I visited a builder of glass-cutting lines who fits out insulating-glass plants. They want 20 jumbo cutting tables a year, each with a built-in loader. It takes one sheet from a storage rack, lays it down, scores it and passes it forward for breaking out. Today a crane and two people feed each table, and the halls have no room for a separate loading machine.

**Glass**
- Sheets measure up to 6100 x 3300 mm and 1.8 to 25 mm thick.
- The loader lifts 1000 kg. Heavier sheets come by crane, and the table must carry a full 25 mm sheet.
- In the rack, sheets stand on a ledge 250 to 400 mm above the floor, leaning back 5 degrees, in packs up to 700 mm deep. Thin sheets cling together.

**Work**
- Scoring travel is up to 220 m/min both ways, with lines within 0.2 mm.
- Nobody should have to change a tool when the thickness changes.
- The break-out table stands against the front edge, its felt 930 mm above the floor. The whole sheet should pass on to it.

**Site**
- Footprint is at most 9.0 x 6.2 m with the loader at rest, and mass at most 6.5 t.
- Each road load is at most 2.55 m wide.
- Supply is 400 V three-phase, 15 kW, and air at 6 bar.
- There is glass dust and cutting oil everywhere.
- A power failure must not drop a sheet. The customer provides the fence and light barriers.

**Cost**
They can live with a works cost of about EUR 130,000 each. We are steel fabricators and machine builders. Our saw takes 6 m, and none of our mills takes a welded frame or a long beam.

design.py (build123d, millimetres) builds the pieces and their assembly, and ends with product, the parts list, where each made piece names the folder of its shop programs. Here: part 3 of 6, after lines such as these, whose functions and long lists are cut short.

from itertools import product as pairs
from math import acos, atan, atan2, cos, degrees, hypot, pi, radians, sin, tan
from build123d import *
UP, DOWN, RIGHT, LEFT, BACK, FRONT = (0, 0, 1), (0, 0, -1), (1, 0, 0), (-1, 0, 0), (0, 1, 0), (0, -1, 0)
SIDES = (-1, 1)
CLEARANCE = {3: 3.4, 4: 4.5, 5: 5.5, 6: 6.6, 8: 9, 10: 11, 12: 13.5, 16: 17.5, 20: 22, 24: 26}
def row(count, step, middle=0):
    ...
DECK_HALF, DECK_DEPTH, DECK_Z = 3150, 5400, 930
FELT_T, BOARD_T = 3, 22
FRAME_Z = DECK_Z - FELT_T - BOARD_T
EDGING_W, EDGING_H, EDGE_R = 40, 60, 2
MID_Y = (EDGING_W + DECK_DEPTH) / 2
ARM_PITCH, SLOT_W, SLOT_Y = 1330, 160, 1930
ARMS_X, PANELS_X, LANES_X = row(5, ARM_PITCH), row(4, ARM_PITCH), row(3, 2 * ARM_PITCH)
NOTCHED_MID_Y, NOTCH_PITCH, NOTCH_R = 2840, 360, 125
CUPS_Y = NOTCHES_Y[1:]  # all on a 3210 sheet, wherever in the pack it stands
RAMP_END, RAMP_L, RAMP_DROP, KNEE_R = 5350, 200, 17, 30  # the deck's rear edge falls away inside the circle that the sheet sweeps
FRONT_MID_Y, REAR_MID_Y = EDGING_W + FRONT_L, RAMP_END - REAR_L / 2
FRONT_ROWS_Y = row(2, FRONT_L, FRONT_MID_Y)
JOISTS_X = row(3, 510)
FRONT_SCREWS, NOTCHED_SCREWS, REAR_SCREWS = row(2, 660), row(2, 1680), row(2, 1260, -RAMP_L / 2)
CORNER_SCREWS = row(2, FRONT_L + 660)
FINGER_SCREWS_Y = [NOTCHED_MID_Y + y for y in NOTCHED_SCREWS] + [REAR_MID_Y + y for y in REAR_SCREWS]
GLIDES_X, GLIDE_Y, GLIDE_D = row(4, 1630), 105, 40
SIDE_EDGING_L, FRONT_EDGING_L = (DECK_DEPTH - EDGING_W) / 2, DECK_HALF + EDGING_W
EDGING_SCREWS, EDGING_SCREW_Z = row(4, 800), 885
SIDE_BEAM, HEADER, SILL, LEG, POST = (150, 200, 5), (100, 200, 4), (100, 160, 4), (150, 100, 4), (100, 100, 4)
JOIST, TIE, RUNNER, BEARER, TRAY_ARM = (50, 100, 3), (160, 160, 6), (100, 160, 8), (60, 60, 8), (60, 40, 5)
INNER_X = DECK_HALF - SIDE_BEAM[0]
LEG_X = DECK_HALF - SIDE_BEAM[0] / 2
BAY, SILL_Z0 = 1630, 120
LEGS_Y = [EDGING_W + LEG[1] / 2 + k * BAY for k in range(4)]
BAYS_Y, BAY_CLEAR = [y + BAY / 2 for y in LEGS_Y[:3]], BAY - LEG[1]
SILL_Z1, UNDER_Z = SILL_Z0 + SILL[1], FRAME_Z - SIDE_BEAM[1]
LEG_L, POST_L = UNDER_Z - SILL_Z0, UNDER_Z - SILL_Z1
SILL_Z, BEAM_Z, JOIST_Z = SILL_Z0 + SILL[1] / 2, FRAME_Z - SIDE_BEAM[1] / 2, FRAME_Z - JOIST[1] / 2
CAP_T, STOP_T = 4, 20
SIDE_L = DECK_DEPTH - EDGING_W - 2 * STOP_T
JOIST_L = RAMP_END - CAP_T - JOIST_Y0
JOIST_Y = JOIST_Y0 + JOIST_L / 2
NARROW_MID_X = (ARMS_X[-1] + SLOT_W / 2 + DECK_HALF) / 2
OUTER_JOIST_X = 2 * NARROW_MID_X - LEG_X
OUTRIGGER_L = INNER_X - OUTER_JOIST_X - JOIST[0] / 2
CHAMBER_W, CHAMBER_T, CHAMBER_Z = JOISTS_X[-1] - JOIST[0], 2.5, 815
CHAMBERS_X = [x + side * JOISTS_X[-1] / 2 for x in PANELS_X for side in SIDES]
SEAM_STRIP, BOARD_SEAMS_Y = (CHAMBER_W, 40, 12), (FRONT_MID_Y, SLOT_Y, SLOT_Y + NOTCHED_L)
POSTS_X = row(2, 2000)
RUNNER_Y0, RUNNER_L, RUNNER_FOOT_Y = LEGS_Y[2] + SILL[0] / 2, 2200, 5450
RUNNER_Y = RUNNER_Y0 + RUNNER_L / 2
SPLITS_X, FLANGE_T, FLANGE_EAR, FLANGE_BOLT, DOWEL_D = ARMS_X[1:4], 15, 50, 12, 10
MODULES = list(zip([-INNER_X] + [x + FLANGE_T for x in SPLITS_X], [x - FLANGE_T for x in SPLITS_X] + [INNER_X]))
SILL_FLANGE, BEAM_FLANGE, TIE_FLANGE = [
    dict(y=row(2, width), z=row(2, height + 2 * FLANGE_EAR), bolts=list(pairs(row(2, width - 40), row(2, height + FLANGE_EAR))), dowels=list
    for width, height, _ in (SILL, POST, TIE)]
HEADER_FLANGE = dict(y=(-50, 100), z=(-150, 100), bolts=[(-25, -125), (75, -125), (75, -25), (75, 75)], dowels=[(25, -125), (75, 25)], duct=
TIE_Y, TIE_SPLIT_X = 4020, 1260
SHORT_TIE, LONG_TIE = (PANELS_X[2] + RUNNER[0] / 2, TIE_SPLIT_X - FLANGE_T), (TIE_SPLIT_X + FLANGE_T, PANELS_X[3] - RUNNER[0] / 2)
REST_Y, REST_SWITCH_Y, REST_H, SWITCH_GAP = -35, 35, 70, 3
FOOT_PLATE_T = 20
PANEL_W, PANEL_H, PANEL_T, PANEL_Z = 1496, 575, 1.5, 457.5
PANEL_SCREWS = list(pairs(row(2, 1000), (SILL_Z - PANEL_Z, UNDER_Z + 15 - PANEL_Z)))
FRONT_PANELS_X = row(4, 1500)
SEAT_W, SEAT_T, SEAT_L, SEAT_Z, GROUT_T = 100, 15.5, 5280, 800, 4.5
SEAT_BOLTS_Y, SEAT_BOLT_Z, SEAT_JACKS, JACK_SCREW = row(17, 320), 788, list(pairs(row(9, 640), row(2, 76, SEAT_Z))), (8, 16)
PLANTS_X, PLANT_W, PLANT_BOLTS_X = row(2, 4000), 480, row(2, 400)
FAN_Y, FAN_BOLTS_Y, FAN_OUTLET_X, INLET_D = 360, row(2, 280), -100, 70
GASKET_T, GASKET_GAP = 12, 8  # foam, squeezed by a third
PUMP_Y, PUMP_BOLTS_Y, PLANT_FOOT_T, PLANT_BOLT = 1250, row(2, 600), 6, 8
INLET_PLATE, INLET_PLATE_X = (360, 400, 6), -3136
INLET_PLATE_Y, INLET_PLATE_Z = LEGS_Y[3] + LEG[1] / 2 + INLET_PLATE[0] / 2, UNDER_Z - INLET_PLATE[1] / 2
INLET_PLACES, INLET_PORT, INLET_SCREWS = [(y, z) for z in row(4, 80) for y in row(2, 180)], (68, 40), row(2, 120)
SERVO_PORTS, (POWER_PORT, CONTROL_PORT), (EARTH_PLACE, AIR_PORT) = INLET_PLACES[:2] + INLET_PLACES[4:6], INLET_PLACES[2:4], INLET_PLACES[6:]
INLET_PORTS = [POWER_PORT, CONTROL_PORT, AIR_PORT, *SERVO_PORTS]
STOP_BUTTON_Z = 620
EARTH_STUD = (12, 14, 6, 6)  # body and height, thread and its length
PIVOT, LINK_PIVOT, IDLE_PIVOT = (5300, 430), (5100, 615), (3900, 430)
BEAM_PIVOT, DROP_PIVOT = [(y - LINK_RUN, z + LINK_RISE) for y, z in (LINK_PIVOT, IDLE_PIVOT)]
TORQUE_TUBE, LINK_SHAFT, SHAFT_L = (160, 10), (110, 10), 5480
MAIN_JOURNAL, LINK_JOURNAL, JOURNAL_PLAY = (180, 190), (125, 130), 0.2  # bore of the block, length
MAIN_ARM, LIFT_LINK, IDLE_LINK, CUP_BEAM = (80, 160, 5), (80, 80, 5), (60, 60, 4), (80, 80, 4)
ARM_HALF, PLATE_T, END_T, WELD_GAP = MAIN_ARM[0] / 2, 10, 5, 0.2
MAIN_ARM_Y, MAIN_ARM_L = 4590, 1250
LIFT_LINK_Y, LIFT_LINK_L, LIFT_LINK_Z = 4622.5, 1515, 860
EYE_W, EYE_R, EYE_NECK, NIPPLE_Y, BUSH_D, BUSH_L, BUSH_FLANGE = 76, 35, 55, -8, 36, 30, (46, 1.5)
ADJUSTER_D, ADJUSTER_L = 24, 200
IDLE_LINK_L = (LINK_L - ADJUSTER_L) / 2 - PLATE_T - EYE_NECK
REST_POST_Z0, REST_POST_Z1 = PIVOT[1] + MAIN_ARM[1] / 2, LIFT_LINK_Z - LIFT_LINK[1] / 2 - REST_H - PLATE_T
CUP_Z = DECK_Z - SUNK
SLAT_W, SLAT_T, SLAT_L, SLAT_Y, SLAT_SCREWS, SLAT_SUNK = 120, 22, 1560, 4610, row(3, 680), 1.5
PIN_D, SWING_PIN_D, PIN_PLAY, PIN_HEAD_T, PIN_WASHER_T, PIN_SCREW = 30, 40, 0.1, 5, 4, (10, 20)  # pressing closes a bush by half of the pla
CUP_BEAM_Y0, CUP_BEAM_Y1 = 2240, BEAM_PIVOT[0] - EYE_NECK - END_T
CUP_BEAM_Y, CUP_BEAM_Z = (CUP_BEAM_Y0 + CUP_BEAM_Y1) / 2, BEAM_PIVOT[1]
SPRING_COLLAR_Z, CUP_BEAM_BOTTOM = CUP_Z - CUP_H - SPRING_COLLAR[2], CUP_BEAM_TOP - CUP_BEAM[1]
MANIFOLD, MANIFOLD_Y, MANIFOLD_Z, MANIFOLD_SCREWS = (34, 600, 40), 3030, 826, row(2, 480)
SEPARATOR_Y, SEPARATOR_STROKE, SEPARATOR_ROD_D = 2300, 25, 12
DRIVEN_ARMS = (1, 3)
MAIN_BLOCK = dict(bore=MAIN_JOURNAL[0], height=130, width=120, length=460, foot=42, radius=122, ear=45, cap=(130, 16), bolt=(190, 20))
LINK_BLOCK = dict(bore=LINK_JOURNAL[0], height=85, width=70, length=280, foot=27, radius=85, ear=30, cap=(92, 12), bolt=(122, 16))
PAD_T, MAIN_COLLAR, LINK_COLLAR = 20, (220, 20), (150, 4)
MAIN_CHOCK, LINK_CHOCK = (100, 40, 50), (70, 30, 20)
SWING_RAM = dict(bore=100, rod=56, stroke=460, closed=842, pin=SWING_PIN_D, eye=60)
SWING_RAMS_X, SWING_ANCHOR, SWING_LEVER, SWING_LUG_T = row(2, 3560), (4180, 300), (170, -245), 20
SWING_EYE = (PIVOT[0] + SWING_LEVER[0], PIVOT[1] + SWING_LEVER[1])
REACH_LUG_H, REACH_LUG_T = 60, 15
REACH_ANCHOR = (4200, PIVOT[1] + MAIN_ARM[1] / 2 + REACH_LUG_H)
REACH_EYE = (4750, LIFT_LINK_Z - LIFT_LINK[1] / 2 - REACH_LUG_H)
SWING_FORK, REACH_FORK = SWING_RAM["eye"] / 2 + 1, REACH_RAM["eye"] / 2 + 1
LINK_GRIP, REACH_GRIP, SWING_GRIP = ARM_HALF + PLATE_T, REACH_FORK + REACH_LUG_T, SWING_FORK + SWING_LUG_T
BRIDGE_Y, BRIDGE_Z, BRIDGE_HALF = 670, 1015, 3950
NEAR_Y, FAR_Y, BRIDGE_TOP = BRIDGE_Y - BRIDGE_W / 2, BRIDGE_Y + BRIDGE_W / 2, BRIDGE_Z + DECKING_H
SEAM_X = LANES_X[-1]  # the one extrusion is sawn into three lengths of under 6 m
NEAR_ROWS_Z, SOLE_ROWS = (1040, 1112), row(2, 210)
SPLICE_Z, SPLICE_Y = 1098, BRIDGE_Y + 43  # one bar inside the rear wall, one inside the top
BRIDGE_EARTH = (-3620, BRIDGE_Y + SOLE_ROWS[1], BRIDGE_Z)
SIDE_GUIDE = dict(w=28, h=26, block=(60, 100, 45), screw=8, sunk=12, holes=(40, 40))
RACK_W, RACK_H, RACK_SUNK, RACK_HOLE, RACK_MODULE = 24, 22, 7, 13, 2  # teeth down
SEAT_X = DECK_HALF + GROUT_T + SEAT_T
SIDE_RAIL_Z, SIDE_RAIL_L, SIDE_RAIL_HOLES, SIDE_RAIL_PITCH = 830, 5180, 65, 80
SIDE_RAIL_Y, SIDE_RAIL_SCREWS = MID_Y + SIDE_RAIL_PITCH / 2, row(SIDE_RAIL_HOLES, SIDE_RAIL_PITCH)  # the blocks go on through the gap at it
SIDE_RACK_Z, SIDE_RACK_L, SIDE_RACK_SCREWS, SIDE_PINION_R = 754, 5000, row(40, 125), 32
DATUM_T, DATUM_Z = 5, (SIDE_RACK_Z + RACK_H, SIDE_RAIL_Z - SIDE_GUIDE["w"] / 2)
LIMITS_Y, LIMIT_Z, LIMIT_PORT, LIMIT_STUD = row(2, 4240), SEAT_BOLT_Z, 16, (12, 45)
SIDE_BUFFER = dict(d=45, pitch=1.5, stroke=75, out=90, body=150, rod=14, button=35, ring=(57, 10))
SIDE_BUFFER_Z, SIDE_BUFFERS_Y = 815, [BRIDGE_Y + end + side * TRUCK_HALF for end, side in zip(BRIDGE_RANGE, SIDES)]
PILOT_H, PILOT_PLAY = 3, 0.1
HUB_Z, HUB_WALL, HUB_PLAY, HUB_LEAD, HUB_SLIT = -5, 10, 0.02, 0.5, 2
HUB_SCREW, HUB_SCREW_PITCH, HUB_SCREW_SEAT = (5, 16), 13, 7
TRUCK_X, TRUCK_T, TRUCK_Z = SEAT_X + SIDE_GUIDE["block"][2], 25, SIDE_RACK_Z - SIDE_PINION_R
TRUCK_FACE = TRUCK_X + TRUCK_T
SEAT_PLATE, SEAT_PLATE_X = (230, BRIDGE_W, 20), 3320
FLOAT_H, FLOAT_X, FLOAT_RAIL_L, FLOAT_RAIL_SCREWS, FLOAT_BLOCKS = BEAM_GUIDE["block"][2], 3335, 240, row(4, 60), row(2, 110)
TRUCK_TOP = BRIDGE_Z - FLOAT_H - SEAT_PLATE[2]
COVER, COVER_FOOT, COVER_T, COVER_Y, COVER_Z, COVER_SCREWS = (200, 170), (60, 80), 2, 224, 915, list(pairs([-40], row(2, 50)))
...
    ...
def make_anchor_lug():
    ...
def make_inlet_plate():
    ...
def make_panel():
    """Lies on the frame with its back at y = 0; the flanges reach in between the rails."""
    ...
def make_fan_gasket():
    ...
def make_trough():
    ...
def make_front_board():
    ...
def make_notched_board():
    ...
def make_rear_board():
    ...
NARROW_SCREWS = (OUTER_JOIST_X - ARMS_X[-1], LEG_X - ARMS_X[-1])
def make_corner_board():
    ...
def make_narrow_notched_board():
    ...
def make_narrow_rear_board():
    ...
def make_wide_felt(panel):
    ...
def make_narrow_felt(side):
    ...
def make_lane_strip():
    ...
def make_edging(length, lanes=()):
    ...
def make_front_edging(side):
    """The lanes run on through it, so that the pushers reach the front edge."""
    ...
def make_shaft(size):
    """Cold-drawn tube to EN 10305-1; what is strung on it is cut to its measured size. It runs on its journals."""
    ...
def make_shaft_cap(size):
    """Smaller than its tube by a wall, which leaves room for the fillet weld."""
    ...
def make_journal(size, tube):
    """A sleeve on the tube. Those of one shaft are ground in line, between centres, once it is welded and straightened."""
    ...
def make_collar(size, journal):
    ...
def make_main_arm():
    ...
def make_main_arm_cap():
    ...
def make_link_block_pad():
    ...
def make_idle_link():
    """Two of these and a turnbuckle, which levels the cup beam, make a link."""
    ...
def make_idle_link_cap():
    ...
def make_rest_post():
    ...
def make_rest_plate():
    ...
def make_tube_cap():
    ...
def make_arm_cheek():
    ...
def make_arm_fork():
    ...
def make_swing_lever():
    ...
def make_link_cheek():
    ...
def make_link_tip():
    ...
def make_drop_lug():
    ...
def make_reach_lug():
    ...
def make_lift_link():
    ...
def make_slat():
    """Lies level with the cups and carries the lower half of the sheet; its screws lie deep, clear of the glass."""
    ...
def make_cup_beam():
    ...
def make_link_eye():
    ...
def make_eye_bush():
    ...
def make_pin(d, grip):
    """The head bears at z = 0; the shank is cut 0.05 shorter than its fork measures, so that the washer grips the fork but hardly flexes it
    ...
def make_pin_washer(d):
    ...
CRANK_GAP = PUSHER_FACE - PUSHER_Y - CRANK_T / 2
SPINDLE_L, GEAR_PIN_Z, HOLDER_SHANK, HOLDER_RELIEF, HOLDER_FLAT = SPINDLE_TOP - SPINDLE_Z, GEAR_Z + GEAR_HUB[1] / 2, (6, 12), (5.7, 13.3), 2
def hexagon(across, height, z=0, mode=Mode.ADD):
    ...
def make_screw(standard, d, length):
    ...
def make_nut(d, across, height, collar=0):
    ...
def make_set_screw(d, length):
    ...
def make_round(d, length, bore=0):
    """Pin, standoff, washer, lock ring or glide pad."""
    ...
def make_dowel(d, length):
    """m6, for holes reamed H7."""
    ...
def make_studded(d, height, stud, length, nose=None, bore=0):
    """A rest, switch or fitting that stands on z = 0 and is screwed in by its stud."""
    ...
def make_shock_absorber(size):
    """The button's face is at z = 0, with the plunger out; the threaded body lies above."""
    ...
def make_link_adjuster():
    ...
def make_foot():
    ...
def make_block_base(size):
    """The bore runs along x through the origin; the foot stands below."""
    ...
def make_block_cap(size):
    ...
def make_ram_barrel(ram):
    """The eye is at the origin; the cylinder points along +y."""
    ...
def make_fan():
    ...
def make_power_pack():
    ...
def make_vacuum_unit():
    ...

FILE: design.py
def make_inlet_unit(length, width, height, knob=None):
    """A connector, air unit or stop button in a housing with two screw lugs."""
    with BuildPart() as unit:
        extrude(rounded(Plane.XY, 140, 36, 10), amount=5)
        extrude(rounded(Plane.XY, length, width, 6), amount=height)
        if knob:
            rod(*knob, UP, (0, 0, height))
        drill(CLEARANCE[5], 5, UP, [(x, 0, 0) for x in INLET_SCREWS])
    return unit.part


def rail_section(guide, grow=0):
    """Across y, standing on z = 0, with a trapezoid race on each side."""
    half, top = guide["w"] / 2 + grow, guide["h"]
    side = [(half - 1, 0), (half, 1), (half, 0.35 * top), (half - 2.5, 0.45 * top), (half - 2.5, 0.6 * top), (half, 0.7 * top), (half, top + grow)]
    return polygon(Plane.YZ, *side, *[(-y, z) for y, z in side[::-1]])


def make_rail(guide, length, screws):
    """Rails and racks come in matched lengths that butt; each is drawn as one"""
    with BuildPart() as rail:
        extrude(rail_section(guide), amount=length / 2, both=True)
        counterbore(guide["screw"], guide["sunk"], guide["h"], DOWN, [(x, 0, guide["h"]) for x in screws])
    return rail.part


def make_guide_carriage(guide):
    width, length, height = guide["block"]
    with BuildPart() as carriage:
        block(span(length), span(width), (6, height))
        extrude(rail_section(guide, 0.05), amount=length, both=True, mode=Mode.SUBTRACT)
        drill(guide["screw"], 1.6 * guide["screw"], DOWN, [(x, y, height) for x, y in block_holes(guide)])
    return carriage.part

def make_rack(length, screws):
    """The pitch line runs along x through the origin, where there is a gap between two teeth; the back lies on z = 0."""
    step, tip, root = pi * RACK_MODULE, -RACK_MODULE, 1.25 * RACK_MODULE
    half = lambda y: (step / 2 - BACKLASH) / 2 + y * tan(radians(20))
    teeth = [(x + side * half(y), y) for x in row(2 * int(length / 2 / step), step) for side, y in ((-1, root), (-1, tip), (1, tip), (1, root))]
    with BuildPart() as rack:
        extrude(polygon(Plane.XY, *teeth, (length / 2, root), (length / 2, RACK_H), (-length / 2, RACK_H), (-length / 2, root)), amount=RACK_W)
        chamfer(rack.edges().filter_by(Axis.X).group_by(Axis.Y)[-1], 1)
        counterbore(6, RACK_SUNK, RACK_W, DOWN, [(x, RACK_HOLE, RACK_W) for x in screws])
    return rack.part


def hub_screws(servo, y):
    return [(-(servo["shaft"] + HUB_WALL) / 2, y, HUB_Z - (k + 0.5) * HUB_SCREW_PITCH) for k in range(servo["hub_screws"])]


def make_rack_pinion(radius, servo):
    """The hub is slit opposite its keyway, and half across, which frees the jaw under the screws' heads."""
    bore, hub, face = (servo["shaft"] + HUB_PLAY) / 2, servo["shaft"] / 2 + HUB_WALL, -servo["pinion"]
    jaw = HUB_Z - servo["hub_screws"] * HUB_SCREW_PITCH
    with BuildPart() as pinion:
        extrude(involute_gear(Plane.XY.offset(face), round(2 * radius / RACK_MODULE), RACK_MODULE), amount=RACK_W - 3)
        rod(2 * hub, HUB_Z - face, UP, (0, 0, face))
        add(turned((0, face), (bore, face), (bore, HUB_Z - HUB_LEAD), (bore + HUB_LEAD, HUB_Z), (0, HUB_Z)), mode=Mode.SUBTRACT)
        block((0, servo["shaft"] / 2 + 3.2), span(servo["key"]), (face, HUB_Z), Mode.SUBTRACT)
        block((-hub, 0), span(HUB_SLIT), (jaw - HUB_SLIT, HUB_Z), Mode.SUBTRACT)
        block((-hub, hub), (0, hub), (jaw - HUB_SLIT, jaw), Mode.SUBTRACT)
        counterbore(HUB_SCREW[0], hub - HUB_SCREW_SEAT, hub, FRONT, hub_screws(servo, hub))
        drill(HUB_SCREW[0], hub, FRONT, hub_screws(servo, 0))
    return pinion.part


def make_servo(servo):
    """The flange lies on z = 0, the body above it; the plugs are on its end."""
    flange, length = servo["flange"], servo["length"]
    with BuildPart() as motor:
        extrude(rounded(Plane.XY, flange, flange, flange / 20), amount=length)
        drill(2.6 * servo["screw"], length, UP, [(x, y, servo["t"]) for x, y in bolt_circle(servo)])
        for x, y in bolt_circle(servo):
            block((x, 2 * x), (y, 2 * y), (servo["t"], length), Mode.SUBTRACT)
        rod(servo["pilot"] - 0.04, PILOT_H, DOWN, (0, 0, 0))
        rod(flange / 6, flange / 6, UP, *[(x, flange / 4, length) for x in span(flange / 3)])
        drill(CLEARANCE[servo["screw"]], servo["t"], UP, [(x, y, 0) for x, y in bolt_circle(servo)])
        drill(flange / 2 + 1, length / 2, UP, [(0, 0, length / 5)])
        drill(servo.get("shoulder", servo["shaft"]) + 0.1, length / 2, UP, [(0, 0, -PILOT_H)])
    return motor.part


def make_rotor(servo):
    shaft, length = servo["shaft"], servo["length"]
    with BuildPart() as rotor:
        rod(shaft, servo["out"] + length / 2, UP, (0, 0, -servo["out"]))
        rod(servo["flange"] / 2, length / 2 - 0.2, UP, (0, 0, length / 5 + 0.1))
        if "key" in servo:
            rod(servo["shoulder"], length / 2 - HUB_Z, UP, (0, 0, HUB_Z))
            block((0, shaft / 2 + 3), span(servo["key"]), (-servo["out"], RACK_W - servo["pinion"]))
        else:
            block((shaft / 2 - 1, shaft), span(shaft), (-servo["out"], -2 * PILOT_H), Mode.SUBTRACT)
    return rotor.part


def chain_plates(chain, pin_x, end_x, inset):
    """Two side plates that run from a round end at pin_x to end_x, inset from the chain's sides."""
    for side in SIDES:
        middle = side * (chain["w"] / 2 - inset - CHAIN_T / 2)
        rod(chain["h"], CHAIN_T, BACK, (pin_x, middle - CHAIN_T / 2, 0))
        block((pin_x, end_x), span(CHAIN_T, middle), span(chain["h"]))


def make_chain_link(chain):
    """Its pins, at the origin, turn in the bores of the link before it."""
    width, half, pitch, inset = chain["w"], chain["h"] / 2, chain["pitch"], CHAIN_T + 0.3
    with BuildPart() as link:
        chain_plates(chain, 0, pitch - half - 22, inset)
        chain_plates(chain, pitch, half + 22, 0)
        for side in SIDES:
            block(span(30, pitch / 2), span(CHAIN_T, side * (width / 2 - CHAIN_T)), (-half, half))
            rod(CHAIN_PIN - 0.3, inset, (0, side, 0), (0, side * (width / 2 - inset - 1), 0))
            for x in row(2, pitch / 2, pitch / 2):
                block(span(28, x), span(width - CHAIN_T), span(5, side * (half - 6) + 3))
        drill(CHAIN_PIN, width, BACK, [(pitch, -width / 2, 0)])
    return link.part


def make_chain_anchor(chain, screw_y=0):
    """The fixed end: its bores are at the origin and its sole takes two screws."""
    width, half, end = chain["w"], chain["h"] / 2, -CHAIN_ANCHOR - 30
    with BuildPart() as anchor:
        chain_plates(chain, 0, end, 0)
        block((end, -CHAIN_ANCHOR + 60), span(width), (-half, CHAIN_T - half))
        drill(CHAIN_PIN, width, BACK, [(0, -width / 2, 0)])
        drill(CLEARANCE[5], CHAIN_T, UP, [(x - CHAIN_ANCHOR, screw_y, -half) for x in CHAIN_SCREWS])
    return anchor.part


def make_chain_bracket(chain, top, side):
    """One cheek of the moving end: its pin is at the origin and its foot is screwed up against z = top."""
    along, out = CHAIN_GRIP
    inner = side * (chain["w"] / 2 + 0.3)
    with BuildPart() as bracket:
        block((-along - 25, 20), (inner, inner + side * CHAIN_T), (-20, top))
        block((-along - 25, -along + 25), (inner, inner + side * (out + 8)), (top - CHAIN_FOOT, top))
        rod(CHAIN_PIN - 0.3, CHAIN_T, (0, -side, 0), (0, inner, 0))
        drill(5, CHAIN_FOOT, DOWN, [(x - along, y, top) for x, y in chain["screws"] if y * side > 0])
    return bracket.part


def chain_bends(chain, travel=0):
    """The angle at each hinge of a chain whose moving end has gone so far from its parking place."""
    start, hinges = chain["lower"] - travel / (2 * chain["pitch"]), 180 // chain["turn"]
    return [chain["turn"] * max(0, min(1, 0.5 + k - start, 0.5 + start + hinges - k)) for k in range(chain["lower"] + hinges + chain["upper"])]


def chain_places(chain, anchor):
    """Where each link lies, and then the moving end."""
    places = [anchor * Pos(-chain["pitch"], 0, 0)]
    for bend in chain_bends(chain) + [180]:
        places.append(places[-1] * Pos(chain["pitch"], 0, 0) * Rot(0, -bend, 0))
    return places[1:]


def make_valve_island(size, screws, stations, below):
    """Lies on y = 0 with its screws at z = 0, and has a row of solenoids on its face."""
    length, depth, height = size
    with BuildPart() as island:
        block(span(length), (-8, 0), (-below, height - below))
        for x in row(stations, (length - 60) / stations):
            block(span((length - 60) / stations - 6, x), (-depth, 0), (4 - below, height - below - 4))
        drill(CLEARANCE[6 if stations < 8 else 5], 8, FRONT, [(x, 0, 0) for x in screws])
    return island.part


def make_pusher_barrel():
    """A 32 mm cylinder with a rod guide, on one foot; x is measured from the lane."""
    foot = PUSHER_FACE - PUSHER_Y
    with BuildPart() as barrel:
        block((5, 315), (foot - 3, foot), span(76))
        block((10, 45), (-16, foot), span(40))
        block((170, 280), (0, foot), span(28))
        extrude(rounded(Plane.YZ.offset(170), 40, 40, 6), amount=140)
        drill(32, PUSHER_STROKE + 12, RIGHT, [(PUSHER_BORE_X, 0, 0)])
        drill(12.1, PUSHER_BORE_X, RIGHT, [(0, 0, 0)])
        drill(CLEARANCE[5], 3, FRONT, [(x, foot, z) for x, z in PUSHER_RAM_SCREWS])
    return barrel.part


def make_pusher_rod():
    """Its origin is the clevis pin."""
    piston = PUSHER_BORE_X - CRANK_PIN_X
    with BuildPart() as piston_rod:
        block((-9, 38), span(CRANK_T + 10), span(18))
        block((-9, 26), span(CRANK_T + 0.6), span(18), Mode.SUBTRACT)
        rod(8, CRANK_T + 2, BACK, (0, -CRANK_T / 2 - 1, 0))
        rod(12, piston - 38, RIGHT, (38, 0, 0))
        rod(31.9, 12, RIGHT, (piston, 0, 0))
    return piston_rod.part


def make_shoulder_screw():
    length = CRANK_GAP + CRANK_T + 0.2
    with BuildPart() as screw:
        rod(*SHOULDER_HEAD, UP, (0, 0, length))
        rod(SHOULDER_D - 0.05, length, UP, (0, 0, 0))
        rod(*SHOULDER_THREAD, DOWN, (0, 0, 0))
        hexagon(12, -9, length + SHOULDER_HEAD[1], Mode.SUBTRACT)
    return screw.part


def make_edge_sensor():
    with BuildPart() as sensor:
        block(span(54), (-4, 0), span(22))
        block(span(22), (-40, 0), span(52))
        rod(16, 30, DOWN, (0, -26, -26))
        drill(CLEARANCE[5], 4, FRONT, [(x, 0, 0) for x in SENSOR_SCREWS])
    return sensor.part


TOOL_PISTON = 20 + TOOL_STROKE


def make_tool_barrel(bore):
    size = ISO_6432[bore]
    with BuildPart() as barrel:
        rod(bore + 8, 100, UP, (0, 0, 0))
        rod(*size["nose"], DOWN, (0, 0, 0))
        rod(10, 14, UP, (0, 0, 100))
        drill(bore, TOOL_STROKE + 12, UP, [(0, 0, TOOL_PISTON - TOOL_STROKE)])
        drill(size["rod"] + 0.1, TOOL_PISTON, UP, [(0, 0, -size["nose"][1])])
    return barrel.part


TOOL_SHOULDER = SPINDLE_TOP - HEAD_PLATE_Z - HEAD_PLATE_H
UNION_W, UNION_TOP, UNION_THREAD_L, UNION_PORT_Z = 22, -30, 21, -56


def make_tool_rod(bore):
    size = ISO_6432[bore]
    with BuildPart() as piston_rod:
        rod(bore - 0.1, 12, UP, (0, 0, TOOL_PISTON))
        rod(size["rod"], TOOL_PISTON + size["out"], DOWN, (0, 0, TOOL_PISTON))
    return piston_rod.part


def make_tool_union(bore):
    """Screws on to the rod, and takes the oil in at its side."""
    with BuildPart() as union:
        extrude(rounded(Plane.XY.offset(UNION_TOP), UNION_W, UNION_W, 4), amount=TOOL_SHOULDER + 4 - UNION_TOP)
        drill(ISO_6432[bore]["rod"], UNION_THREAD_L, DOWN, [(0, 0, UNION_TOP)])
        drill(12.1, 6.1, UP, [(0, 0, TOOL_SHOULDER + 7)])
        drill(8.1, 3, UP, [(0, 0, TOOL_SHOULDER + 4)])
        drill(3, 8, DOWN, [(0, 0, UNION_PORT_Z + 2)])
        drill(2.5, UNION_W / 2, RIGHT, [(0, 0, UNION_PORT_Z)])
        drill(5, 7, LEFT, [(UNION_W / 2, 0, UNION_PORT_Z)])
    return union.part


def make_tool_swivel():
    """Turns in the union's thrust bearing and seal, so that the piston needn't."""
    with BuildPart() as swivel:
        rod(8, 20, UP, (0, 0, TOOL_SHOULDER - 12))
        rod(11, 3, UP, (0, 0, TOOL_SHOULDER))
        rod(12, 6, UP, (0, 0, TOOL_SHOULDER + 7.05))
        drill(3, 26, UP, [(0, 0, TOOL_SHOULDER - 12)])
    return swivel.part


def make_wheel_holder(wheel):
    """A steel holder with a 6 mm shank and its carbide wheel, bevelled to 140 degrees; its oil duct ends over the wheel."""
    radius, centre = wheel / 2, wheel / 2 - HOLDER_H
    with BuildPart() as holder:
        rod(HOLDER_SHANK[0] - 0.02, HOLDER_SHANK[1] - 1, UP, (0, 0, 0))
        block((HOLDER_FLAT, HOLDER_SHANK[0]), span(HOLDER_SHANK[0]), (2, HOLDER_SHANK[1]), Mode.SUBTRACT)  # the set screw's flat points the wheel
        rod(10, 6, DOWN, (0, 0, 0))
        block(span(7), span(5), (centre - 1, 0))
        block(span(10), span(1.6), (centre - 1, centre + radius + 1.5), Mode.SUBTRACT)
        drill(2, HOLDER_H + HOLDER_SHANK[1], UP, [(0, 0, centre + radius + 1)])
        rod(1.4, 5, BACK, (0, -2.5, centre))
        with Locations(facing((0, 0, centre), BACK)):
            add(turned((0, -0.55), (radius - 0.2, -0.55), (radius, 0), (radius - 0.2, 0.55), (0, 0.55)))
    return holder.part


def make_oil_tank():
    with BuildPart() as tank:
        block(span(72), (-4, 0), span(30))
        block(span(24), (-30, 0), (-30, 0))
        rod(60, 120, DOWN, (0, -36, -20))
        rod(40, 20, UP, (0, -36, -20))
        drill(CLEARANCE[5], 4, FRONT, [(x, 0, 0) for x in TANK_SCREWS])
    return tank.part


def make_grommet(d, wall):
    """The lip at z = 0 stays outside; the other is pushed through the hole."""
    hole, lip = d / 2, 3 if d > 16 else 0.8
    with BuildPart() as grommet:
        revolve(polygon(Plane.XZ, (hole - 2, -2), (hole + 3, -2), (hole + 3, 0), (hole, 0), (hole, wall), (hole + lip, wall), (hole + lip, wall + 2), (hole - 2, wall + 2)), Axis.Z)
    return grommet.part


# Screws of the loader, bridge, carriage and plant go in with threadlocker. Those of covers and boards are tapped into tube walls and sheet, three pitches or more.
SCREWS = {
    "Plant bolt": ("ISO4017", PLANT_BOLT, 16), "Inlet screw": ("ISO4762", 5, 12), "Panel screw": ("ISO7380", 6, 12), "Trough screw": ("ISO7380", 5, 10),
    "Board screw": ("ISO10642", 6, 30), "Edging screw": ("ISO10642", 6, 50), "Slat screw": ("ISO10642", 6, 30),
    "Main foot bolt": ("ISO4017", 20, 65), "Main cap bolt": ("ISO4762", 16, 80), "Link foot bolt": ("ISO4762", 16, 45), "Link cap bolt": ("ISO4762", 12, 55),
    "Link pin screw": ("ISO4017", 10, 20), "Reach pin screw": ("ISO4017", 10, 20), "Swing pin screw": ("ISO4017", 10, 20),
    "Manifold screw": ("ISO4762", 6, 35), "Separator screw": ("ISO4762", 5, 70), "Flange bolt": ("ISO4017", FLANGE_BOLT, 45), "Seat bolt": ("ISO4762", 8, 30),
    "Float rail screw": ("ISO4762", 5, 20), "Float block screw": ("ISO4762", 5, 25), "Splice screw": ("ISO10642", 6, 25), "Bracket screw": ("ISO4762", 8, 80),
    "Cover screw": ("ISO7380", 6, 12), "Pad screw": ("ISO4762", 6, 35), "Pad arm screw": ("ISO4762", 6, 40),
    "Side rail screw": ("ISO4762", 8, 25), "Side rack screw": ("ISO4762", 6, 30), "Side block screw": ("ISO4762", 8, 35), "Gusset screw": ("ISO4762", 8, 40),
    "Seat screw": ("ISO4762", 8, 25), "Beam bolt": ("ISO4762", 8, 65), "Hood screw": ("ISO7380", 6, 16), "Bridge motor screw": ("ISO4762", 12, 40),
    "Angle screw": ("ISO4762", 8, 20), "Fishplate screw": ("ISO7380", 8, 20), "Cap screw": ("ISO7380", 4, 12), "Tray screw": ("ISO7380", 5, 12),
    "Wall screw": ("ISO7380", 5, 12), "Fascia screw": ("ISO7380", 6, 12), "Island screw": ("ISO4762", 6, 20), "Beam rail screw": ("ISO4762", 5, 20),
    "Beam rack screw": ("ISO4762", 6, 30), "Pusher plate screw": ("ISO4762", 6, 25), "Pusher fitting screw": ("ISO4762", 5, 12),
    "Saddle screw": ("ISO4762", 5, 20), "Carriage motor screw": ("ISO4762", 8, 30), "Mast bolt": ("ISO4762", 8, 90), "Mast plate screw": ("ISO7380", 5, 16), "Lid screw": ("ISO7380", 5, 10),
    "Roof screw": ("ISO7380", 5, 10), "Card screw": ("ISO7045", 3, 6), "Terminal screw": ("ISO4762", 5, 16), "Tank screw": ("ISO4762", 5, 10),
    "Head screw": ("ISO7380", 8, 40), "Guard screw": ("ISO7380", 5, 12), "Steering motor screw": ("ISO4762", 5, 20),
    "Chain anchor screw": ("ISO4762", 5, 20), "Chain grip screw": ("ISO4762", 5, 16), "Sensor screw": ("ISO4762", 5, 12),
    "Side hub screw": ("ISO4762", *HUB_SCREW), "Beam hub screw": ("ISO4762", *HUB_SCREW),  # class 12.9, tightened to 9 N m
}


if __name__ == "__main__":
    copies = {}

    def placed(name, piece, places):
        batch = [place * piece for place in places]
        copies[name] = {f"{name}-{k}": copy for k, copy in enumerate(batch, 1)}
        return batch

    def screws(name, places):
        return placed(name, make_screw(*SCREWS[name]), places)

    def grid(xs, ys, z):
        return [Pos(x, y, z) for y in ys for x in xs]

    def on(frames, *places):
        return [frame * place for frame in frames for place in places]

    def heads(frames, way, points):
        return on(frames, *[facing(point, way) for point in points])

    def flat(origin, along, normal):
        return Location(Plane(origin=origin, x_dir=along, z_dir=normal))

    def pair(half, y, z):
        return [Pos(side * half, y, z) for side in SIDES]

    def aimed(point, start, end):
        return Pos(0, *point) * Rot(degrees(atan2(end[1] - start[1], end[0] - start[0])), 0, 0)

    # Left and right: what is given for the right side is turned half round for the left
    origin = [Pos()]
    hands = [Rot(0, 0, 180), Pos()]
    flanks, trucks = on([Pos(0, MID_Y, 0)], *hands), on([Pos(0, BRIDGE_Y, 0)], *hands)
    side_way = lambda y, z: flat((SEAT_X, y, z), BACK, RIGHT)
    beam_way = lambda x, z, y=FAR_Y: flat((x, y, z), LEFT, BACK)
    flipped = lambda length, ys, z: [Pos(side * sum(length) / 2, y, z) * Rot(0, 90 - 90 * side, 0) for y in ys for side in SIDES]
    side_rails = [flat((side * SEAT_X, SIDE_RAIL_Y, SIDE_RAIL_Z), BACK, (side, 0, 0)) for side in SIDES]
    side_buffers = [facing((x, y, SIDE_BUFFER_Z), (0, side, 0)) for x in span(2 * TRUCK_X + TRUCK_T) for y, side in zip(SIDE_BUFFERS_Y, SIDES)]
    caps_y = span(SIDE_L + STOP_T, MID_Y)

    splits = [(SILL_FLANGE, grid(SPLITS_X, LEGS_Y[:3], SILL_Z)), (BEAM_FLANGE, grid(SPLITS_X, LEGS_Y[1:2], UNDER_Z + POST[1] / 2)),
              (HEADER_FLANGE, grid(SPLITS_X, LEGS_Y[:1], BEAM_Z)), (TIE_FLANGE, on(pair(TIE_SPLIT_X, TIE_Y, SILL_Z), Rot(90, 0, 0)))]
    flanges = lambda k: on(splits[k][1], *pair(FLANGE_T / 2, 0, 0))
    in_flanges = lambda holes, x, way: [place for size, frames in splits for place in heads(frames, way, [(x, y, z) for y, z in size[holes]])]
    headers = grid([sum(length) / 2 for length in MODULES], LEGS_Y[:1], BEAM_Z)
    ties = lambda length: on([Pos(0, TIE_Y, SILL_Z)], *on(hands, Pos(sum(length) / 2, 0, 0)))

    cross_z, plate_z = UNDER_Z + POST[1] / 2, SILL_Z0 - FOOT_PLATE_T
    joists_x = [x + along for x in PANELS_X for along in JOISTS_X] + list(span(2 * OUTER_JOIST_X))
    feet = grid(span(2 * LEG_X), LEGS_Y, 0) + grid(POSTS_X, LEGS_Y[:3], 0) + on(grid(PANELS_X, [RUNNER_FOOT_Y], 0), Rot(0, 0, 90))
    panels = grid(FRONT_PANELS_X, [EDGING_W], PANEL_Z) + [Pos(side * DECK_HALF, y, PANEL_Z) * Rot(0, 0, 90 * side) for side in SIDES for y in BAYS_Y]
    inlets = [flat((INLET_PLATE_X, INLET_PLATE_Y + y, INLET_PLATE_Z + z), BACK, LEFT) for y, z in INLET_PORTS]
    fans, pumps = grid(PLANTS_X, [FAN_Y], SILL_Z1), grid(PLANTS_X, [PUMP_Y], SILL_Z1)
    earths = [facing((INLET_PLATE_X + INLET_PLATE[2], INLET_PLATE_Y + EARTH_PLACE[0], INLET_PLATE_Z + EARTH_PLACE[1]), RIGHT), facing(BRIDGE_EARTH, DOWN), beam_way(*SADDLE_EARTH, SADDLE_Y1)]
    rests, link_rests = [[Pos(ARMS_X[k], TIE_Y, z) for k in DRIVEN_ARMS] for z in (SILL_Z1, REST_POST_Z1 + PLATE_T)]
    stop_buttons = [flat((side * DECK_HALF, LEGS_Y[0], STOP_BUTTON_Z), UP, (side, 0, 0)) for side in SIDES]

    front_boards = [Pos(x, y, FRAME_Z) * Rot(0, 0, 180 * k) for k, x in enumerate(PANELS_X) for y in FRONT_ROWS_Y]
    narrow = lambda y: on([Pos(0, y, FRAME_Z)], *on(hands, Pos(ARMS_X[-1], 0, 0)))
    felt = lambda x: [Pos(x, SLOT_Y, DECK_Z - FELT_T / 2)]
    board_screws = lambda boards, xs, ys: heads(boards, UP, [(x, y, BOARD_T) for x, y in pairs(xs, ys)])
    front_edgings = grid(row(2, FRONT_EDGING_L), [EDGING_W / 2], DECK_Z - EDGING_H / 2)
    side_edgings = on(flanks, *on(grid([DECK_HALF + EDGING_W / 2], row(2, SIDE_EDGING_L), DECK_Z - EDGING_H / 2), Rot(0, 0, 90)))

    arms, rams = grid(ARMS_X, [0], 0), grid(SWING_RAMS_X, [0], 0)
    driven = [arms[k] for k in DRIVEN_ARMS]
    cheeks = lambda point: on(arms, *pair(ARM_HALF + PLATE_T / 2, *point))
    shaft_ends = lambda point: [facing((side * SHAFT_L / 2, *point), (side, 0, 0)) for side in SIDES]
    main_blocks, link_blocks = grid(PANELS_X, PIVOT[:1], PIVOT[1]), on(arms, Pos(0, *LINK_PIVOT))
    foot_bolts = lambda blocks, size: heads(blocks, UP, [(0, side * size["bolt"][0], size["foot"] - size["height"]) for side in SIDES])
    cap_bolts = lambda blocks, size: heads(blocks, UP, [(0, side * size["cap"][0], size["ear"]) for side in SIDES])
    idle_links = on(arms, aimed([(a + b) / 2 for a, b in zip(IDLE_PIVOT, DROP_PIVOT)], DROP_PIVOT, IDLE_PIVOT))
    idle_eyes = on(arms, aimed(IDLE_PIVOT, DROP_PIVOT, IDLE_PIVOT), aimed(DROP_PIVOT, IDLE_PIVOT, DROP_PIVOT))
    beam_eyes = on(arms, Pos(0, *BEAM_PIVOT))
    bushes = [facing((side * EYE_W / 2, 0, 0), (side, 0, 0)) for side in SIDES]
    link_pins = on(arms, *[facing((LINK_GRIP, *point), RIGHT) for point in (IDLE_PIVOT, BEAM_PIVOT, DROP_PIVOT)])
    reach_pins = on(driven, *[facing((REACH_GRIP, *point), RIGHT) for point in (REACH_ANCHOR, REACH_EYE)])
    swing_pins = [ram * facing((-side * SWING_GRIP, *point), (-side, 0, 0)) for side, ram in zip(SIDES, rams) for point in (SWING_ANCHOR, SWING_EYE)]
    far_end = lambda pins, grip, beyond=0: heads(pins, DOWN, [(0, 0, -2 * grip - beyond)])
    cups = on(arms, *grid([0], CUPS_Y, 0))
    separators = on(driven, Pos(0, SEPARATOR_Y, CUP_BEAM_BOTTOM))
    manifolds = on(arms, Pos(CUP_BEAM[0] / 2, MANIFOLD_Y, MANIFOLD_Z))

    bridge_motors = on(trucks, flat((TRUCK_FACE, 0, TRUCK_Z), BACK, RIGHT))
    carriage_motor = [beam_way(DRIVE_X, DRIVE_Z, SADDLE_Y1)]
    # A rotor is turned so that its pinion, which stands so far along from the middle of its rack, is in mesh
    in_mesh = lambda motor, along, radius: motor * Rot(0, 0, degrees(along % (pi * RACK_MODULE) / radius))
    bridge_rotors = [in_mesh(motor, side * (BRIDGE_Y - MID_Y), SIDE_PINION_R) for side, motor in zip(SIDES, bridge_motors)]
    carriage_rotors = [in_mesh(motor, GUIDE_X - DRIVE_X, BEAM_PINION_R) for motor in carriage_motor]
    head = [Pos(HEAD_X, HEAD_Y, 0)]
    head_top, plate_y = HEAD_PLATE_Z + HEAD_PLATE_H, MAST_Y0 + MAST_T + MAST_PLATE[1]
    steering_motor, steering_pinion = [on(head, Pos(0, 0, z) * Rot(0, 0, 45)) for z in (head_top, PINION_Z)]
    motor_screws = lambda motors, servo: heads(motors, UP, [(x, y, servo["t"]) for x, y in bolt_circle(servo)])
    seats = on(trucks, Pos(SEAT_PLATE_X, 0, TRUCK_TOP))
    float_rails = [flat((FLOAT_X, BRIDGE_Y + y, BRIDGE_Z), RIGHT, DOWN) for y in SOLE_ROWS]
    covers = on(trucks, *[Pos(TRUCK_FACE, side * COVER_Y, COVER_Z) * Rot(90 - 90 * side, 0, 0) for side in SIDES])
    rear_splices, top_splices = [beam_way(x, SPLICE_Z) for x in span(2 * SEAM_X)], pair(SEAM_X, SPLICE_Y, BRIDGE_TOP)
    brackets = grid(BRACKETS_X, [FAR_Y], BEAM_BUFFER_Z)
    trays, lanes = grid(TRAYS_X, [TRAY_Y0], 0), grid(LANES_X, [0], 0)
    cranks = on(lanes, Pos(CRANK_X, PUSHER_Y, CRANK_Z) * Rot(0, -CRANK_RANGE, 0))
    pad_arms = on(cranks, Pos(-CRANK_X, -CRANK_T / 2, -PAD_DROP))
    pads = on(pad_arms, Pos(0, -PAD_ARM_L, 0))
    island_x = [ISLAND_X + x for x in ISLAND_SCREWS]
    anchor_x = [TRAYS_X[1] + CHAIN_FIX_X + x for x in CHAIN_SCREWS]
    tools = [Pos(HEAD_X + x, HEAD_Y + y, 0) * Rot(0, 0, 0 if x > 0 else 180) for x, y in TOOLS]
    card = [beam_way(*CARD_AT, MAST_Y0 + STANDOFF_L)]
    tool_at = lambda z, *which: on([tools[k] for k in which or range(4)], Pos(0, 0, z))

    side_anchor = Pos(SIDE_CHAIN_X, SIDE_FIX_Y - CHAIN_ANCHOR, TROUGH_Z + TROUGH_T + SIDE_CHAIN["h"] / 2) * Rot(0, 0, -90)
    top_anchor = Pos(TRAYS_X[1] + CHAIN_FIX_X + CHAIN_ANCHOR, TRAY_Y, TRAY_FLOOR + TOP_CHAIN["h"] / 2)
    (*side_links, side_end), (*top_links, top_end) = chain_places(SIDE_CHAIN, side_anchor), chain_places(TOP_CHAIN, top_anchor)

    assembly = Compound(children=[
        *placed("Front sill", make_sill(*MODULES[2], front=True), flipped(MODULES[2], LEGS_Y[:1], SILL_Z)),  # Front sill
        *placed("Outer front sill", make_sill(*MODULES[3], front=True), flipped(MODULES[3], LEGS_Y[:1], SILL_Z)),  # Outer front sill
        *placed("Sill", make_sill(*MODULES[2]), flipped(MODULES[2], LEGS_Y[1:3], SILL_Z)),  # Sill
        *placed("Outer sill", make_sill(*MODULES[3]), flipped(MODULES[3], LEGS_Y[1:3], SILL_Z)),  # Outer sill
        *placed("Front leg", make_front_leg(), on([Pos(0, LEGS_Y[0], SILL_Z0 + LEG_L / 2)], *on(hands, Pos(LEG_X, 0, 0)))),  # Front leg
        *placed("Leg", make_leg(), grid(span(2 * LEG_X), LEGS_Y[1:], SILL_Z0 + LEG_L / 2)),  # Leg
        *placed("Side rail", make_side_rail(), on(grid([0], BAYS_Y, SILL_Z0 + JOIST[1] / 2), *on(hands, Pos(DECK_HALF - JOIST[0] / 2, 0, 0)))),  # Side rail
        *placed("Bearer", make_bearer(), grid([x + along for x in PLANTS_X for along in PLANT_BOLTS_X], BAYS_Y[:1], SILL_Z1 - BEARER[1] / 2)),  # Bearer
        *placed("Runner", make_runner(), grid(PANELS_X, [RUNNER_Y], SILL_Z)),  # Runner
        *placed("Tie", make_tie(*LONG_TIE), ties(LONG_TIE)),  # Tie
        *placed("Short tie", make_tie(*SHORT_TIE), ties(SHORT_TIE)),  # Short tie
        *placed("Post", make_post(), grid(POSTS_X, LEGS_Y[:2], SILL_Z1 + POST_L / 2) + grid(PANELS_X, LEGS_Y[2:], SILL_Z1 + POST_L / 2)),  # Post
        *placed("Left outer header", make_header(*MODULES[0]), [headers[0]]),  # Left outer header
        *placed("Left inner header", make_header(*MODULES[1]), [headers[1]]),  # Left inner header
        *placed("Right inner header", make_header(*MODULES[2]), [headers[2]]),  # Right inner header
        *placed("Right outer header", make_header(*MODULES[3]), [headers[3]]),  # Right outer header
        *placed("Cross beam", make_cross_beam(*MODULES[2]), flipped(MODULES[2], LEGS_Y[1:2], cross_z)),  # Cross beam
        *placed("Outer cross beam", make_cross_beam(*MODULES[3]), flipped(MODULES[3], LEGS_Y[1:2], cross_z)),  # Outer cross beam
        *placed("Sill flange", make_flange(SILL_FLANGE), flanges(0)),  # Sill flange
        *placed("Cross beam flange", make_flange(BEAM_FLANGE), flanges(1)),  # Cross beam flange
        *placed("Header flange", make_flange(HEADER_FLANGE), flanges(2)),  # Header flange
        *placed("Tie flange", make_flange(TIE_FLANGE), flanges(3)),  # Tie flange
        *placed("Flange dowel", make_dowel(DOWEL_D, 2 * FLANGE_T), in_flanges("dowels", -FLANGE_T, RIGHT)),  # Flange dowel
        *screws("Flange bolt", in_flanges("bolts", FLANGE_T, RIGHT)),  # Flange bolt
        *placed("Flange nut", make_nut(FLANGE_BOLT, 18, 10.8), in_flanges("bolts", -FLANGE_T, LEFT)),  # Flange nut
        *placed("Cross head", make_cross_head(), grid(PANELS_X, LEGS_Y[2:], cross_z)),  # Cross head
        *placed("Left side beam", make_side_beam(-1), [Pos(-LEG_X, MID_Y, BEAM_Z)]),  # Left side beam
        *placed("Right side beam", make_side_beam(1), [Pos(LEG_X, MID_Y, BEAM_Z)]),  # Right side beam
        *placed("Side beam cap", make_side_beam_cap(), on(grid([0], caps_y, BEAM_Z), *on(hands, Pos(LEG_X, 0, 0)))),  # Side beam cap

        *placed("Guide seat", make_guide_seat(), on(flanks, Pos(SEAT_X - SEAT_T, 0, SEAT_Z))),  # Guide seat
        *placed("Jack screw", make_set_screw(*JACK_SCREW), heads(flanks, RIGHT, [(DECK_HALF + JACK_SCREW[1], y, z) for y, z in SEAT_JACKS])),  # Jack screw
        *placed("Seat grout", make_seat_grout(), on(flanks, Pos(DECK_HALF, 0, SEAT_Z))),  # Seat grout
        *placed("Datum strip", make_datum_strip(), on(flanks, Pos(SEAT_X, 0, SEAT_Z))),  # Datum strip
        *screws("Seat bolt", heads(flanks, RIGHT, [(SEAT_X + DATUM_T, y, SEAT_BOLT_Z) for y in SEAT_BOLTS_Y])),  # Seat bolt
        *placed("Joist", make_joist(), grid(joists_x, [JOIST_Y], JOIST_Z)),  # Joist
        *placed("Outrigger", make_outrigger(), grid(span(2 * INNER_X - OUTRIGGER_L), LEGS_Y[2:], JOIST_Z)),  # Outrigger
        *placed("Chamber floor", make_chamber_floor(), grid(CHAMBERS_X, row(2, JOIST_L / 2, JOIST_Y), CHAMBER_Z)),  # Chamber floor
        *placed("Seam strip", make_seam_strip(), grid(CHAMBERS_X, [JOIST_Y], CHAMBER_Z - SEAM_STRIP[2]) + grid(CHAMBERS_X, BOARD_SEAMS_Y, FRAME_Z - SEAM_STRIP[2])),  # Seam strip
        *placed("Chamber end", make_chamber_end(), grid(PANELS_X, [RAMP_END - CAP_T / 2], JOIST_Z)),  # Chamber end
        *placed("Joist cap", make_joist_cap(), grid(span(2 * OUTER_JOIST_X), [RAMP_END - CAP_T / 2], JOIST_Z)),  # Joist cap
        *placed("Main block pad", make_main_block_pad(), grid(PANELS_X, PIVOT[:1], SILL_Z1)),  # Main block pad
        *placed("Main chock", make_chock(MAIN_CHOCK), grid(PANELS_X, span(MAIN_BLOCK["length"] + MAIN_CHOCK[1], PIVOT[0]), SILL_Z1)),  # Main chock
        *placed("Anchor lug", make_anchor_lug(), on(rams, *pair(SWING_FORK + SWING_LUG_T / 2, *SWING_ANCHOR))),  # Anchor lug
        *placed("Tray arm", make_tray_arm(), grid([-DECK_HALF - TRAY_ARM_L / 2], TRAY_ARMS_Y, SILL_Z0 + TRAY_ARM[1] / 2)),  # Tray arm
        *placed("Inlet plate", make_inlet_plate(), [Pos(INLET_PLATE_X, INLET_PLATE_Y, INLET_PLATE_Z)]),  # Inlet plate
        *placed("Foot plate", make_foot_plate(), on(feet, Pos(0, 0, plate_z))),  # Foot plate
        *placed("Foot", make_foot(), feet),  # Foot
        *placed("Foot nut", make_nut(24, 36, 21.5), on(feet, Pos(0, 0, plate_z - 21.5))),  # Foot nut

        *placed("Fan", make_fan(), fans),  # Fan
        *placed("Fan gasket", make_fan_gasket(), grid([x + FAN_OUTLET_X for x in PLANTS_X], LEGS_Y[:1], UNDER_Z - GASKET_T)),  # Fan gasket
        *placed("Power pack", make_power_pack(), pumps[:1]),  # Power pack
        *placed("Vacuum unit", make_vacuum_unit(), pumps[1:]),  # Vacuum unit
        *screws("Plant bolt", heads(pumps, UP, pairs(PLANT_BOLTS_X, PUMP_BOLTS_Y, [PLANT_FOOT_T])) + heads(fans, UP, pairs(PLANT_BOLTS_X, FAN_BOLTS_Y, [PLANT_FOOT_T]))),  # Plant bolt
        *placed("Connector", make_inlet_unit(100, 50, 60), inlets[:2]),  # Connector
        *placed("Servo connector", make_inlet_unit(100, 50, 60), inlets[3:]),  # Servo connector
        *placed("Air unit", make_inlet_unit(96, 56, 44, (40, 20)), inlets[2:3]),  # Air unit
        *placed("Stop button", make_inlet_unit(72, 72, 44, (40, 22)), stop_buttons),  # Stop button
        *placed("Button grommet", make_grommet(LIMIT_PORT, LEG[2]), on(stop_buttons, Pos(0, 0, -LEG[0]))),  # Button grommet
        *screws("Inlet screw", heads(inlets + stop_buttons, UP, [(x, 0, 5) for x in INLET_SCREWS])),  # Inlet screw
        *placed("Earth stud", make_studded(*EARTH_STUD), earths),  # Earth stud
        *placed("Panel", make_panel(), panels),  # Panel
        *screws("Panel screw", heads(panels, FRONT, [(x, -PANEL_T, z) for x, z in PANEL_SCREWS])),  # Panel screw
        *placed("Trough", make_trough(), grid([SIDE_CHAIN_X], TROUGHS_Y, TROUGH_Z)),  # Trough
        *screws("Trough screw", grid([SIDE_CHAIN_X], [y + along for y in TRAY_ARMS_Y[:-1] for along in CHAIN_SCREWS], TROUGH_Z + TROUGH_T)),  # Trough screw
        *placed("Rest buffer", make_studded(60, REST_H, 12, 14), on(rests, Pos(0, REST_Y, 0))),  # Rest buffer
        *placed("Arm switch", make_studded(18, REST_H - SWITCH_GAP, 12, 14), on(rests, Pos(0, REST_SWITCH_Y, 0))),  # Arm switch
        *placed("Side guide", make_rail(SIDE_GUIDE, SIDE_RAIL_L, SIDE_RAIL_SCREWS), side_rails),  # Side guide
        *screws("Side rail screw", on(side_rails, *grid(SIDE_RAIL_SCREWS, [0], SIDE_GUIDE["h"] - SIDE_GUIDE["sunk"]))),  # Side rail screw
        *placed("Side rack", make_rack(SIDE_RACK_L, SIDE_RACK_SCREWS), on(flanks, side_way(0, SIDE_RACK_Z))),  # Side rack
        *screws("Side rack screw", heads(flanks, RIGHT, [(SEAT_X + RACK_W - RACK_SUNK, y, SIDE_RACK_Z + RACK_HOLE) for y in SIDE_RACK_SCREWS])),  # Side rack screw
        *placed("Side buffer", make_shock_absorber(SIDE_BUFFER), side_buffers),  # Side buffer
        *placed("Side buffer ring", make_round(*SIDE_BUFFER["ring"], SIDE_BUFFER["d"]), on(grid(span(2 * TRUCK_X + TRUCK_T), caps_y, SIDE_BUFFER_Z), *[facing((0, side * STOP_T / 2, 0), (0, side, 0)) for side in SIDES])),  # Side buffer ring
        *placed("Bridge switch", make_studded(18, TRUCK_X - SEAT_X - DATUM_T - SWITCH_GAP, *LIMIT_STUD), heads(flanks[:1], RIGHT, [(SEAT_X + DATUM_T, y, LIMIT_Z) for y in LIMITS_Y])),  # Bridge switch
        *placed("Switch grommet", make_grommet(LIMIT_PORT, SIDE_BEAM[2]), heads(flanks[:1], RIGHT, [(INNER_X, y, LIMIT_Z) for y in LIMITS_Y])),  # Switch grommet

        *placed("Front board", make_front_board(), front_boards),  # Front board
        *placed("Notched board", make_notched_board(), grid(PANELS_X, [NOTCHED_MID_Y], FRAME_Z)),  # Notched board
        *placed("Rear board", make_rear_board(), grid(PANELS_X, [REAR_MID_Y], FRAME_Z)),  # Rear board
        *placed("Corner board", make_corner_board(), narrow(FRONT_MID_Y)),  # Corner board
        *placed("Narrow notched board", make_narrow_notched_board(), narrow(NOTCHED_MID_Y)),  # Narrow notched board
        *placed("Narrow rear board", make_narrow_rear_board(), pair(NARROW_MID_X, REAR_MID_Y, FRAME_Z)),  # Narrow rear board
        *screws("Board screw", board_screws(front_boards, JOISTS_X, FRONT_SCREWS) + board_screws(narrow(FRONT_MID_Y), NARROW_SCREWS, CORNER_SCREWS) + grid(joists_x + list(span(2 * LEG_X)), FINGER_SCREWS_Y, FRAME_Z + BOARD_T)),  # Board screw
        *placed("Lane strip", make_lane_strip(), grid(LANES_X, [FRONT_MID_Y], FRAME_Z)),  # Lane strip
        *placed("Left outer felt", make_wide_felt(0), felt(PANELS_X[0])),  # Left outer felt
        *placed("Left inner felt", make_wide_felt(1), felt(PANELS_X[1])),  # Left inner felt
        *placed("Right inner felt", make_wide_felt(2), felt(PANELS_X[2])),  # Right inner felt
        *placed("Right outer felt", make_wide_felt(3), felt(PANELS_X[3])),  # Right outer felt
        *placed("Left narrow felt", make_narrow_felt(-1), felt(ARMS_X[0])),  # Left narrow felt
        *placed("Right narrow felt", make_narrow_felt(1), felt(ARMS_X[-1])),  # Right narrow felt
        *placed("Glide pad", make_round(GLIDE_D, FELT_T), grid(GLIDES_X, [GLIDE_Y], DECK_Z - FELT_T)),  # Glide pad
        *placed("Left front edging", make_front_edging(-1), front_edgings[:1]),  # Left front edging
        *placed("Right front edging", make_front_edging(1), front_edgings[1:]),  # Right front edging
        *placed("Side edging", make_edging(SIDE_EDGING_L), side_edgings),  # Side edging
        *screws("Edging screw", heads(front_edgings + side_edgings, FRONT, [(x, -EDGING_W / 2, EDGING_SCREW_Z - DECK_Z + EDGING_H / 2) for x in EDGING_SCREWS])),  # Edging screw

        *placed("Main block base", make_block_base(MAIN_BLOCK), main_blocks),  # Main block base
        *placed("Main block cap", make_block_cap(MAIN_BLOCK), main_blocks),  # Main block cap
        *screws("Main foot bolt", foot_bolts(main_blocks, MAIN_BLOCK)),  # Main foot bolt
        *screws("Main cap bolt", cap_bolts(main_blocks, MAIN_BLOCK)),  # Main cap bolt
        *placed("Torque tube", make_shaft(TORQUE_TUBE), [Pos(0, *PIVOT)]),  # Torque tube
        *placed("Torque tube cap", make_shaft_cap(TORQUE_TUBE), shaft_ends(PIVOT)),  # Torque tube cap
        *placed("Main journal", make_journal(MAIN_JOURNAL, TORQUE_TUBE), heads(main_blocks, RIGHT, [(0, 0, 0)])),  # Main journal
        *placed("Collar", make_collar(MAIN_COLLAR, MAIN_JOURNAL), [facing((side * (PANELS_X[2] - MAIN_BLOCK["width"] / 2 - 0.3), *PIVOT), (-side, 0, 0)) for side in SIDES]),  # Collar
        *placed("Arm cheek", make_arm_cheek(), cheeks(PIVOT)),  # Arm cheek
        *placed("Swing lever", make_swing_lever(), on(rams, *pair(SWING_FORK + SWING_LUG_T / 2, *PIVOT))),  # Swing lever
        *placed("Main arm", make_main_arm(), on(arms, Pos(0, MAIN_ARM_Y, PIVOT[1]))),  # Main arm
        *placed("Main arm cap", make_main_arm_cap(), on(arms, Pos(0, MAIN_ARM_Y - (MAIN_ARM_L + END_T) / 2, PIVOT[1]))),  # Main arm cap
        *placed("Arm fork", make_arm_fork(), cheeks(IDLE_PIVOT)),  # Arm fork
        *placed("Link block pad", make_link_block_pad(), on(arms, Pos(0, LINK_PIVOT[0], PIVOT[1] + MAIN_ARM[1] / 2))),  # Link block pad
        *placed("Link chock", make_chock(LINK_CHOCK), on(driven, *grid([0], span(LINK_BLOCK["length"] + LINK_CHOCK[1], LINK_PIVOT[0]), LINK_PIVOT[1] - LINK_BLOCK["height"]))),  # Link chock
        *placed("Rest post", make_rest_post(), on(driven, Pos(0, TIE_Y, (REST_POST_Z0 + REST_POST_Z1) / 2))),  # Rest post
        *placed("Rest plate", make_rest_plate(), on(link_rests, Pos(0, 0, -PLATE_T))),  # Rest plate
        *placed("Link rest", make_studded(60, REST_H, 12, 14), on(link_rests, Pos(0, REST_Y, 0))),  # Link rest
        *placed("Link switch", make_studded(18, REST_H - SWITCH_GAP, 12, 14), on(link_rests, Pos(0, REST_SWITCH_Y, 0))),  # Link switch
        *placed("Reach lug", make_reach_lug(), on(driven, *pair(REACH_FORK + REACH_LUG_T / 2, *REACH_ANCHOR)) + on(driven, *on(pair(REACH_FORK + REACH_LUG_T / 2, *REACH_EYE), Rot(180, 0, 0)))),  # Reach lug
        *placed("Link block base", make_block_base(LINK_BLOCK), link_blocks),  # Link block base
        *placed("Link block cap", make_block_cap(LINK_BLOCK), link_blocks),  # Link block cap
        *screws("Link foot bolt", foot_bolts(link_blocks, LINK_BLOCK)),  # Link foot bolt
        *screws("Link cap bolt", cap_bolts(link_blocks, LINK_BLOCK)),  # Link cap bolt
        *placed("Link shaft", make_shaft(LINK_SHAFT), [Pos(0, *LINK_PIVOT)]),  # Link shaft
        *placed("Link shaft cap", make_shaft_cap(LINK_SHAFT), shaft_ends(LINK_PIVOT)),  # Link shaft cap
        *placed("Link journal", make_journal(LINK_JOURNAL, LINK_SHAFT), heads(link_blocks, RIGHT, [(0, 0, 0)])),  # Link journal
        *placed("Link collar", make_collar(LINK_COLLAR, LINK_JOURNAL), [facing((side * ARM_HALF, *LINK_PIVOT), (-side, 0, 0)) for side in SIDES]),  # Link collar
        *placed("Link cheek", make_link_cheek(), cheeks(LINK_PIVOT)),  # Link cheek
        *placed("Lift link", make_lift_link(), on(arms, Pos(0, LIFT_LINK_Y, LIFT_LINK_Z))),  # Lift link
        *placed("Lift link cap", make_tube_cap(), on(arms, *grid([0], span(LIFT_LINK_L + END_T, LIFT_LINK_Y), LIFT_LINK_Z))),  # Lift link cap
        *placed("Link tip", make_link_tip(), cheeks(BEAM_PIVOT)),  # Link tip
        *placed("Slat", make_slat(), on(arms, Pos(0, SLAT_Y, CUP_Z - SLAT_T / 2))),  # Slat
        *screws("Slat screw", on(arms, *grid([0], [SLAT_Y + y for y in SLAT_SCREWS], CUP_Z - SLAT_SUNK))),  # Slat screw
        *placed("Idle link", make_idle_link(), on(idle_links, *grid([0], span(ADJUSTER_L + 2 * PLATE_T + IDLE_LINK_L), 0))),  # Idle link
        *placed("Idle link cap", make_idle_link_cap(), on(idle_links, *grid([0], span(ADJUSTER_L + PLATE_T), 0))),  # Idle link cap
        *placed("Link adjuster", make_link_adjuster(), heads(idle_links, BACK, [(0, 0, 0)])),  # Link adjuster
        *placed("Idle eye", make_link_eye(), idle_eyes),  # Idle eye
        *placed("Idle bush", make_eye_bush(), on(idle_eyes, *bushes)),  # Idle bush
        *placed("Idle nipple", make_studded(7, 10, 6, 6), on(idle_eyes, Pos(0, NIPPLE_Y, EYE_R))),  # Idle nipple
        *placed("Cup beam", make_cup_beam(), on(arms, Pos(0, CUP_BEAM_Y, CUP_BEAM_Z))),  # Cup beam
        *placed("Cup beam cap", make_tube_cap(), on(arms, Pos(0, CUP_BEAM_Y1 + END_T / 2, CUP_BEAM_Z))),  # Cup beam cap
        *placed("Tip cap", make_tube_cap(), on(arms, Pos(0, CUP_BEAM_Y0 - END_T / 2, CUP_BEAM_Z))),  # Tip cap
        *placed("Drop lug", make_drop_lug(), cheeks(DROP_PIVOT)),  # Drop lug
        *placed("Beam eye", make_link_eye(), beam_eyes),  # Beam eye
        *placed("Beam bush", make_eye_bush(), on(beam_eyes, *bushes)),  # Beam bush
        *placed("Beam nipple", make_studded(7, 10, 6, 6), on(beam_eyes, Pos(0, NIPPLE_Y, EYE_R))),  # Beam nipple
        *placed("Link pin", make_pin(PIN_D, LINK_GRIP), link_pins),  # Link pin
        *placed("Link pin washer", make_pin_washer(PIN_D), far_end(link_pins, LINK_GRIP)),  # Link pin washer
        *screws("Link pin screw", far_end(link_pins, LINK_GRIP, PIN_WASHER_T)),  # Link pin screw
        *placed("Reach pin", make_pin(PIN_D, REACH_GRIP), reach_pins),  # Reach pin
        *placed("Reach pin washer", make_pin_washer(PIN_D), far_end(reach_pins, REACH_GRIP)),  # Reach pin washer
        *screws("Reach pin screw", far_end(reach_pins, REACH_GRIP, PIN_WASHER_T)),  # Reach pin screw
        *placed("Swing pin", make_pin(SWING_PIN_D, SWING_GRIP), swing_pins),  # Swing pin
        *placed("Swing pin washer", make_pin_washer(SWING_PIN_D), far_end(swing_pins, SWING_GRIP)),  # Swing pin washer
        *screws("Swing pin screw", far_end(swing_pins, SWING_GRIP, PIN_WASHER_T)),  # Swing pin screw
        *placed("Swing barrel", make_ram_barrel(SWING_RAM), on(rams, aimed(SWING_ANCHOR, SWING_ANCHOR, SWING_EYE))),  # Swing barrel
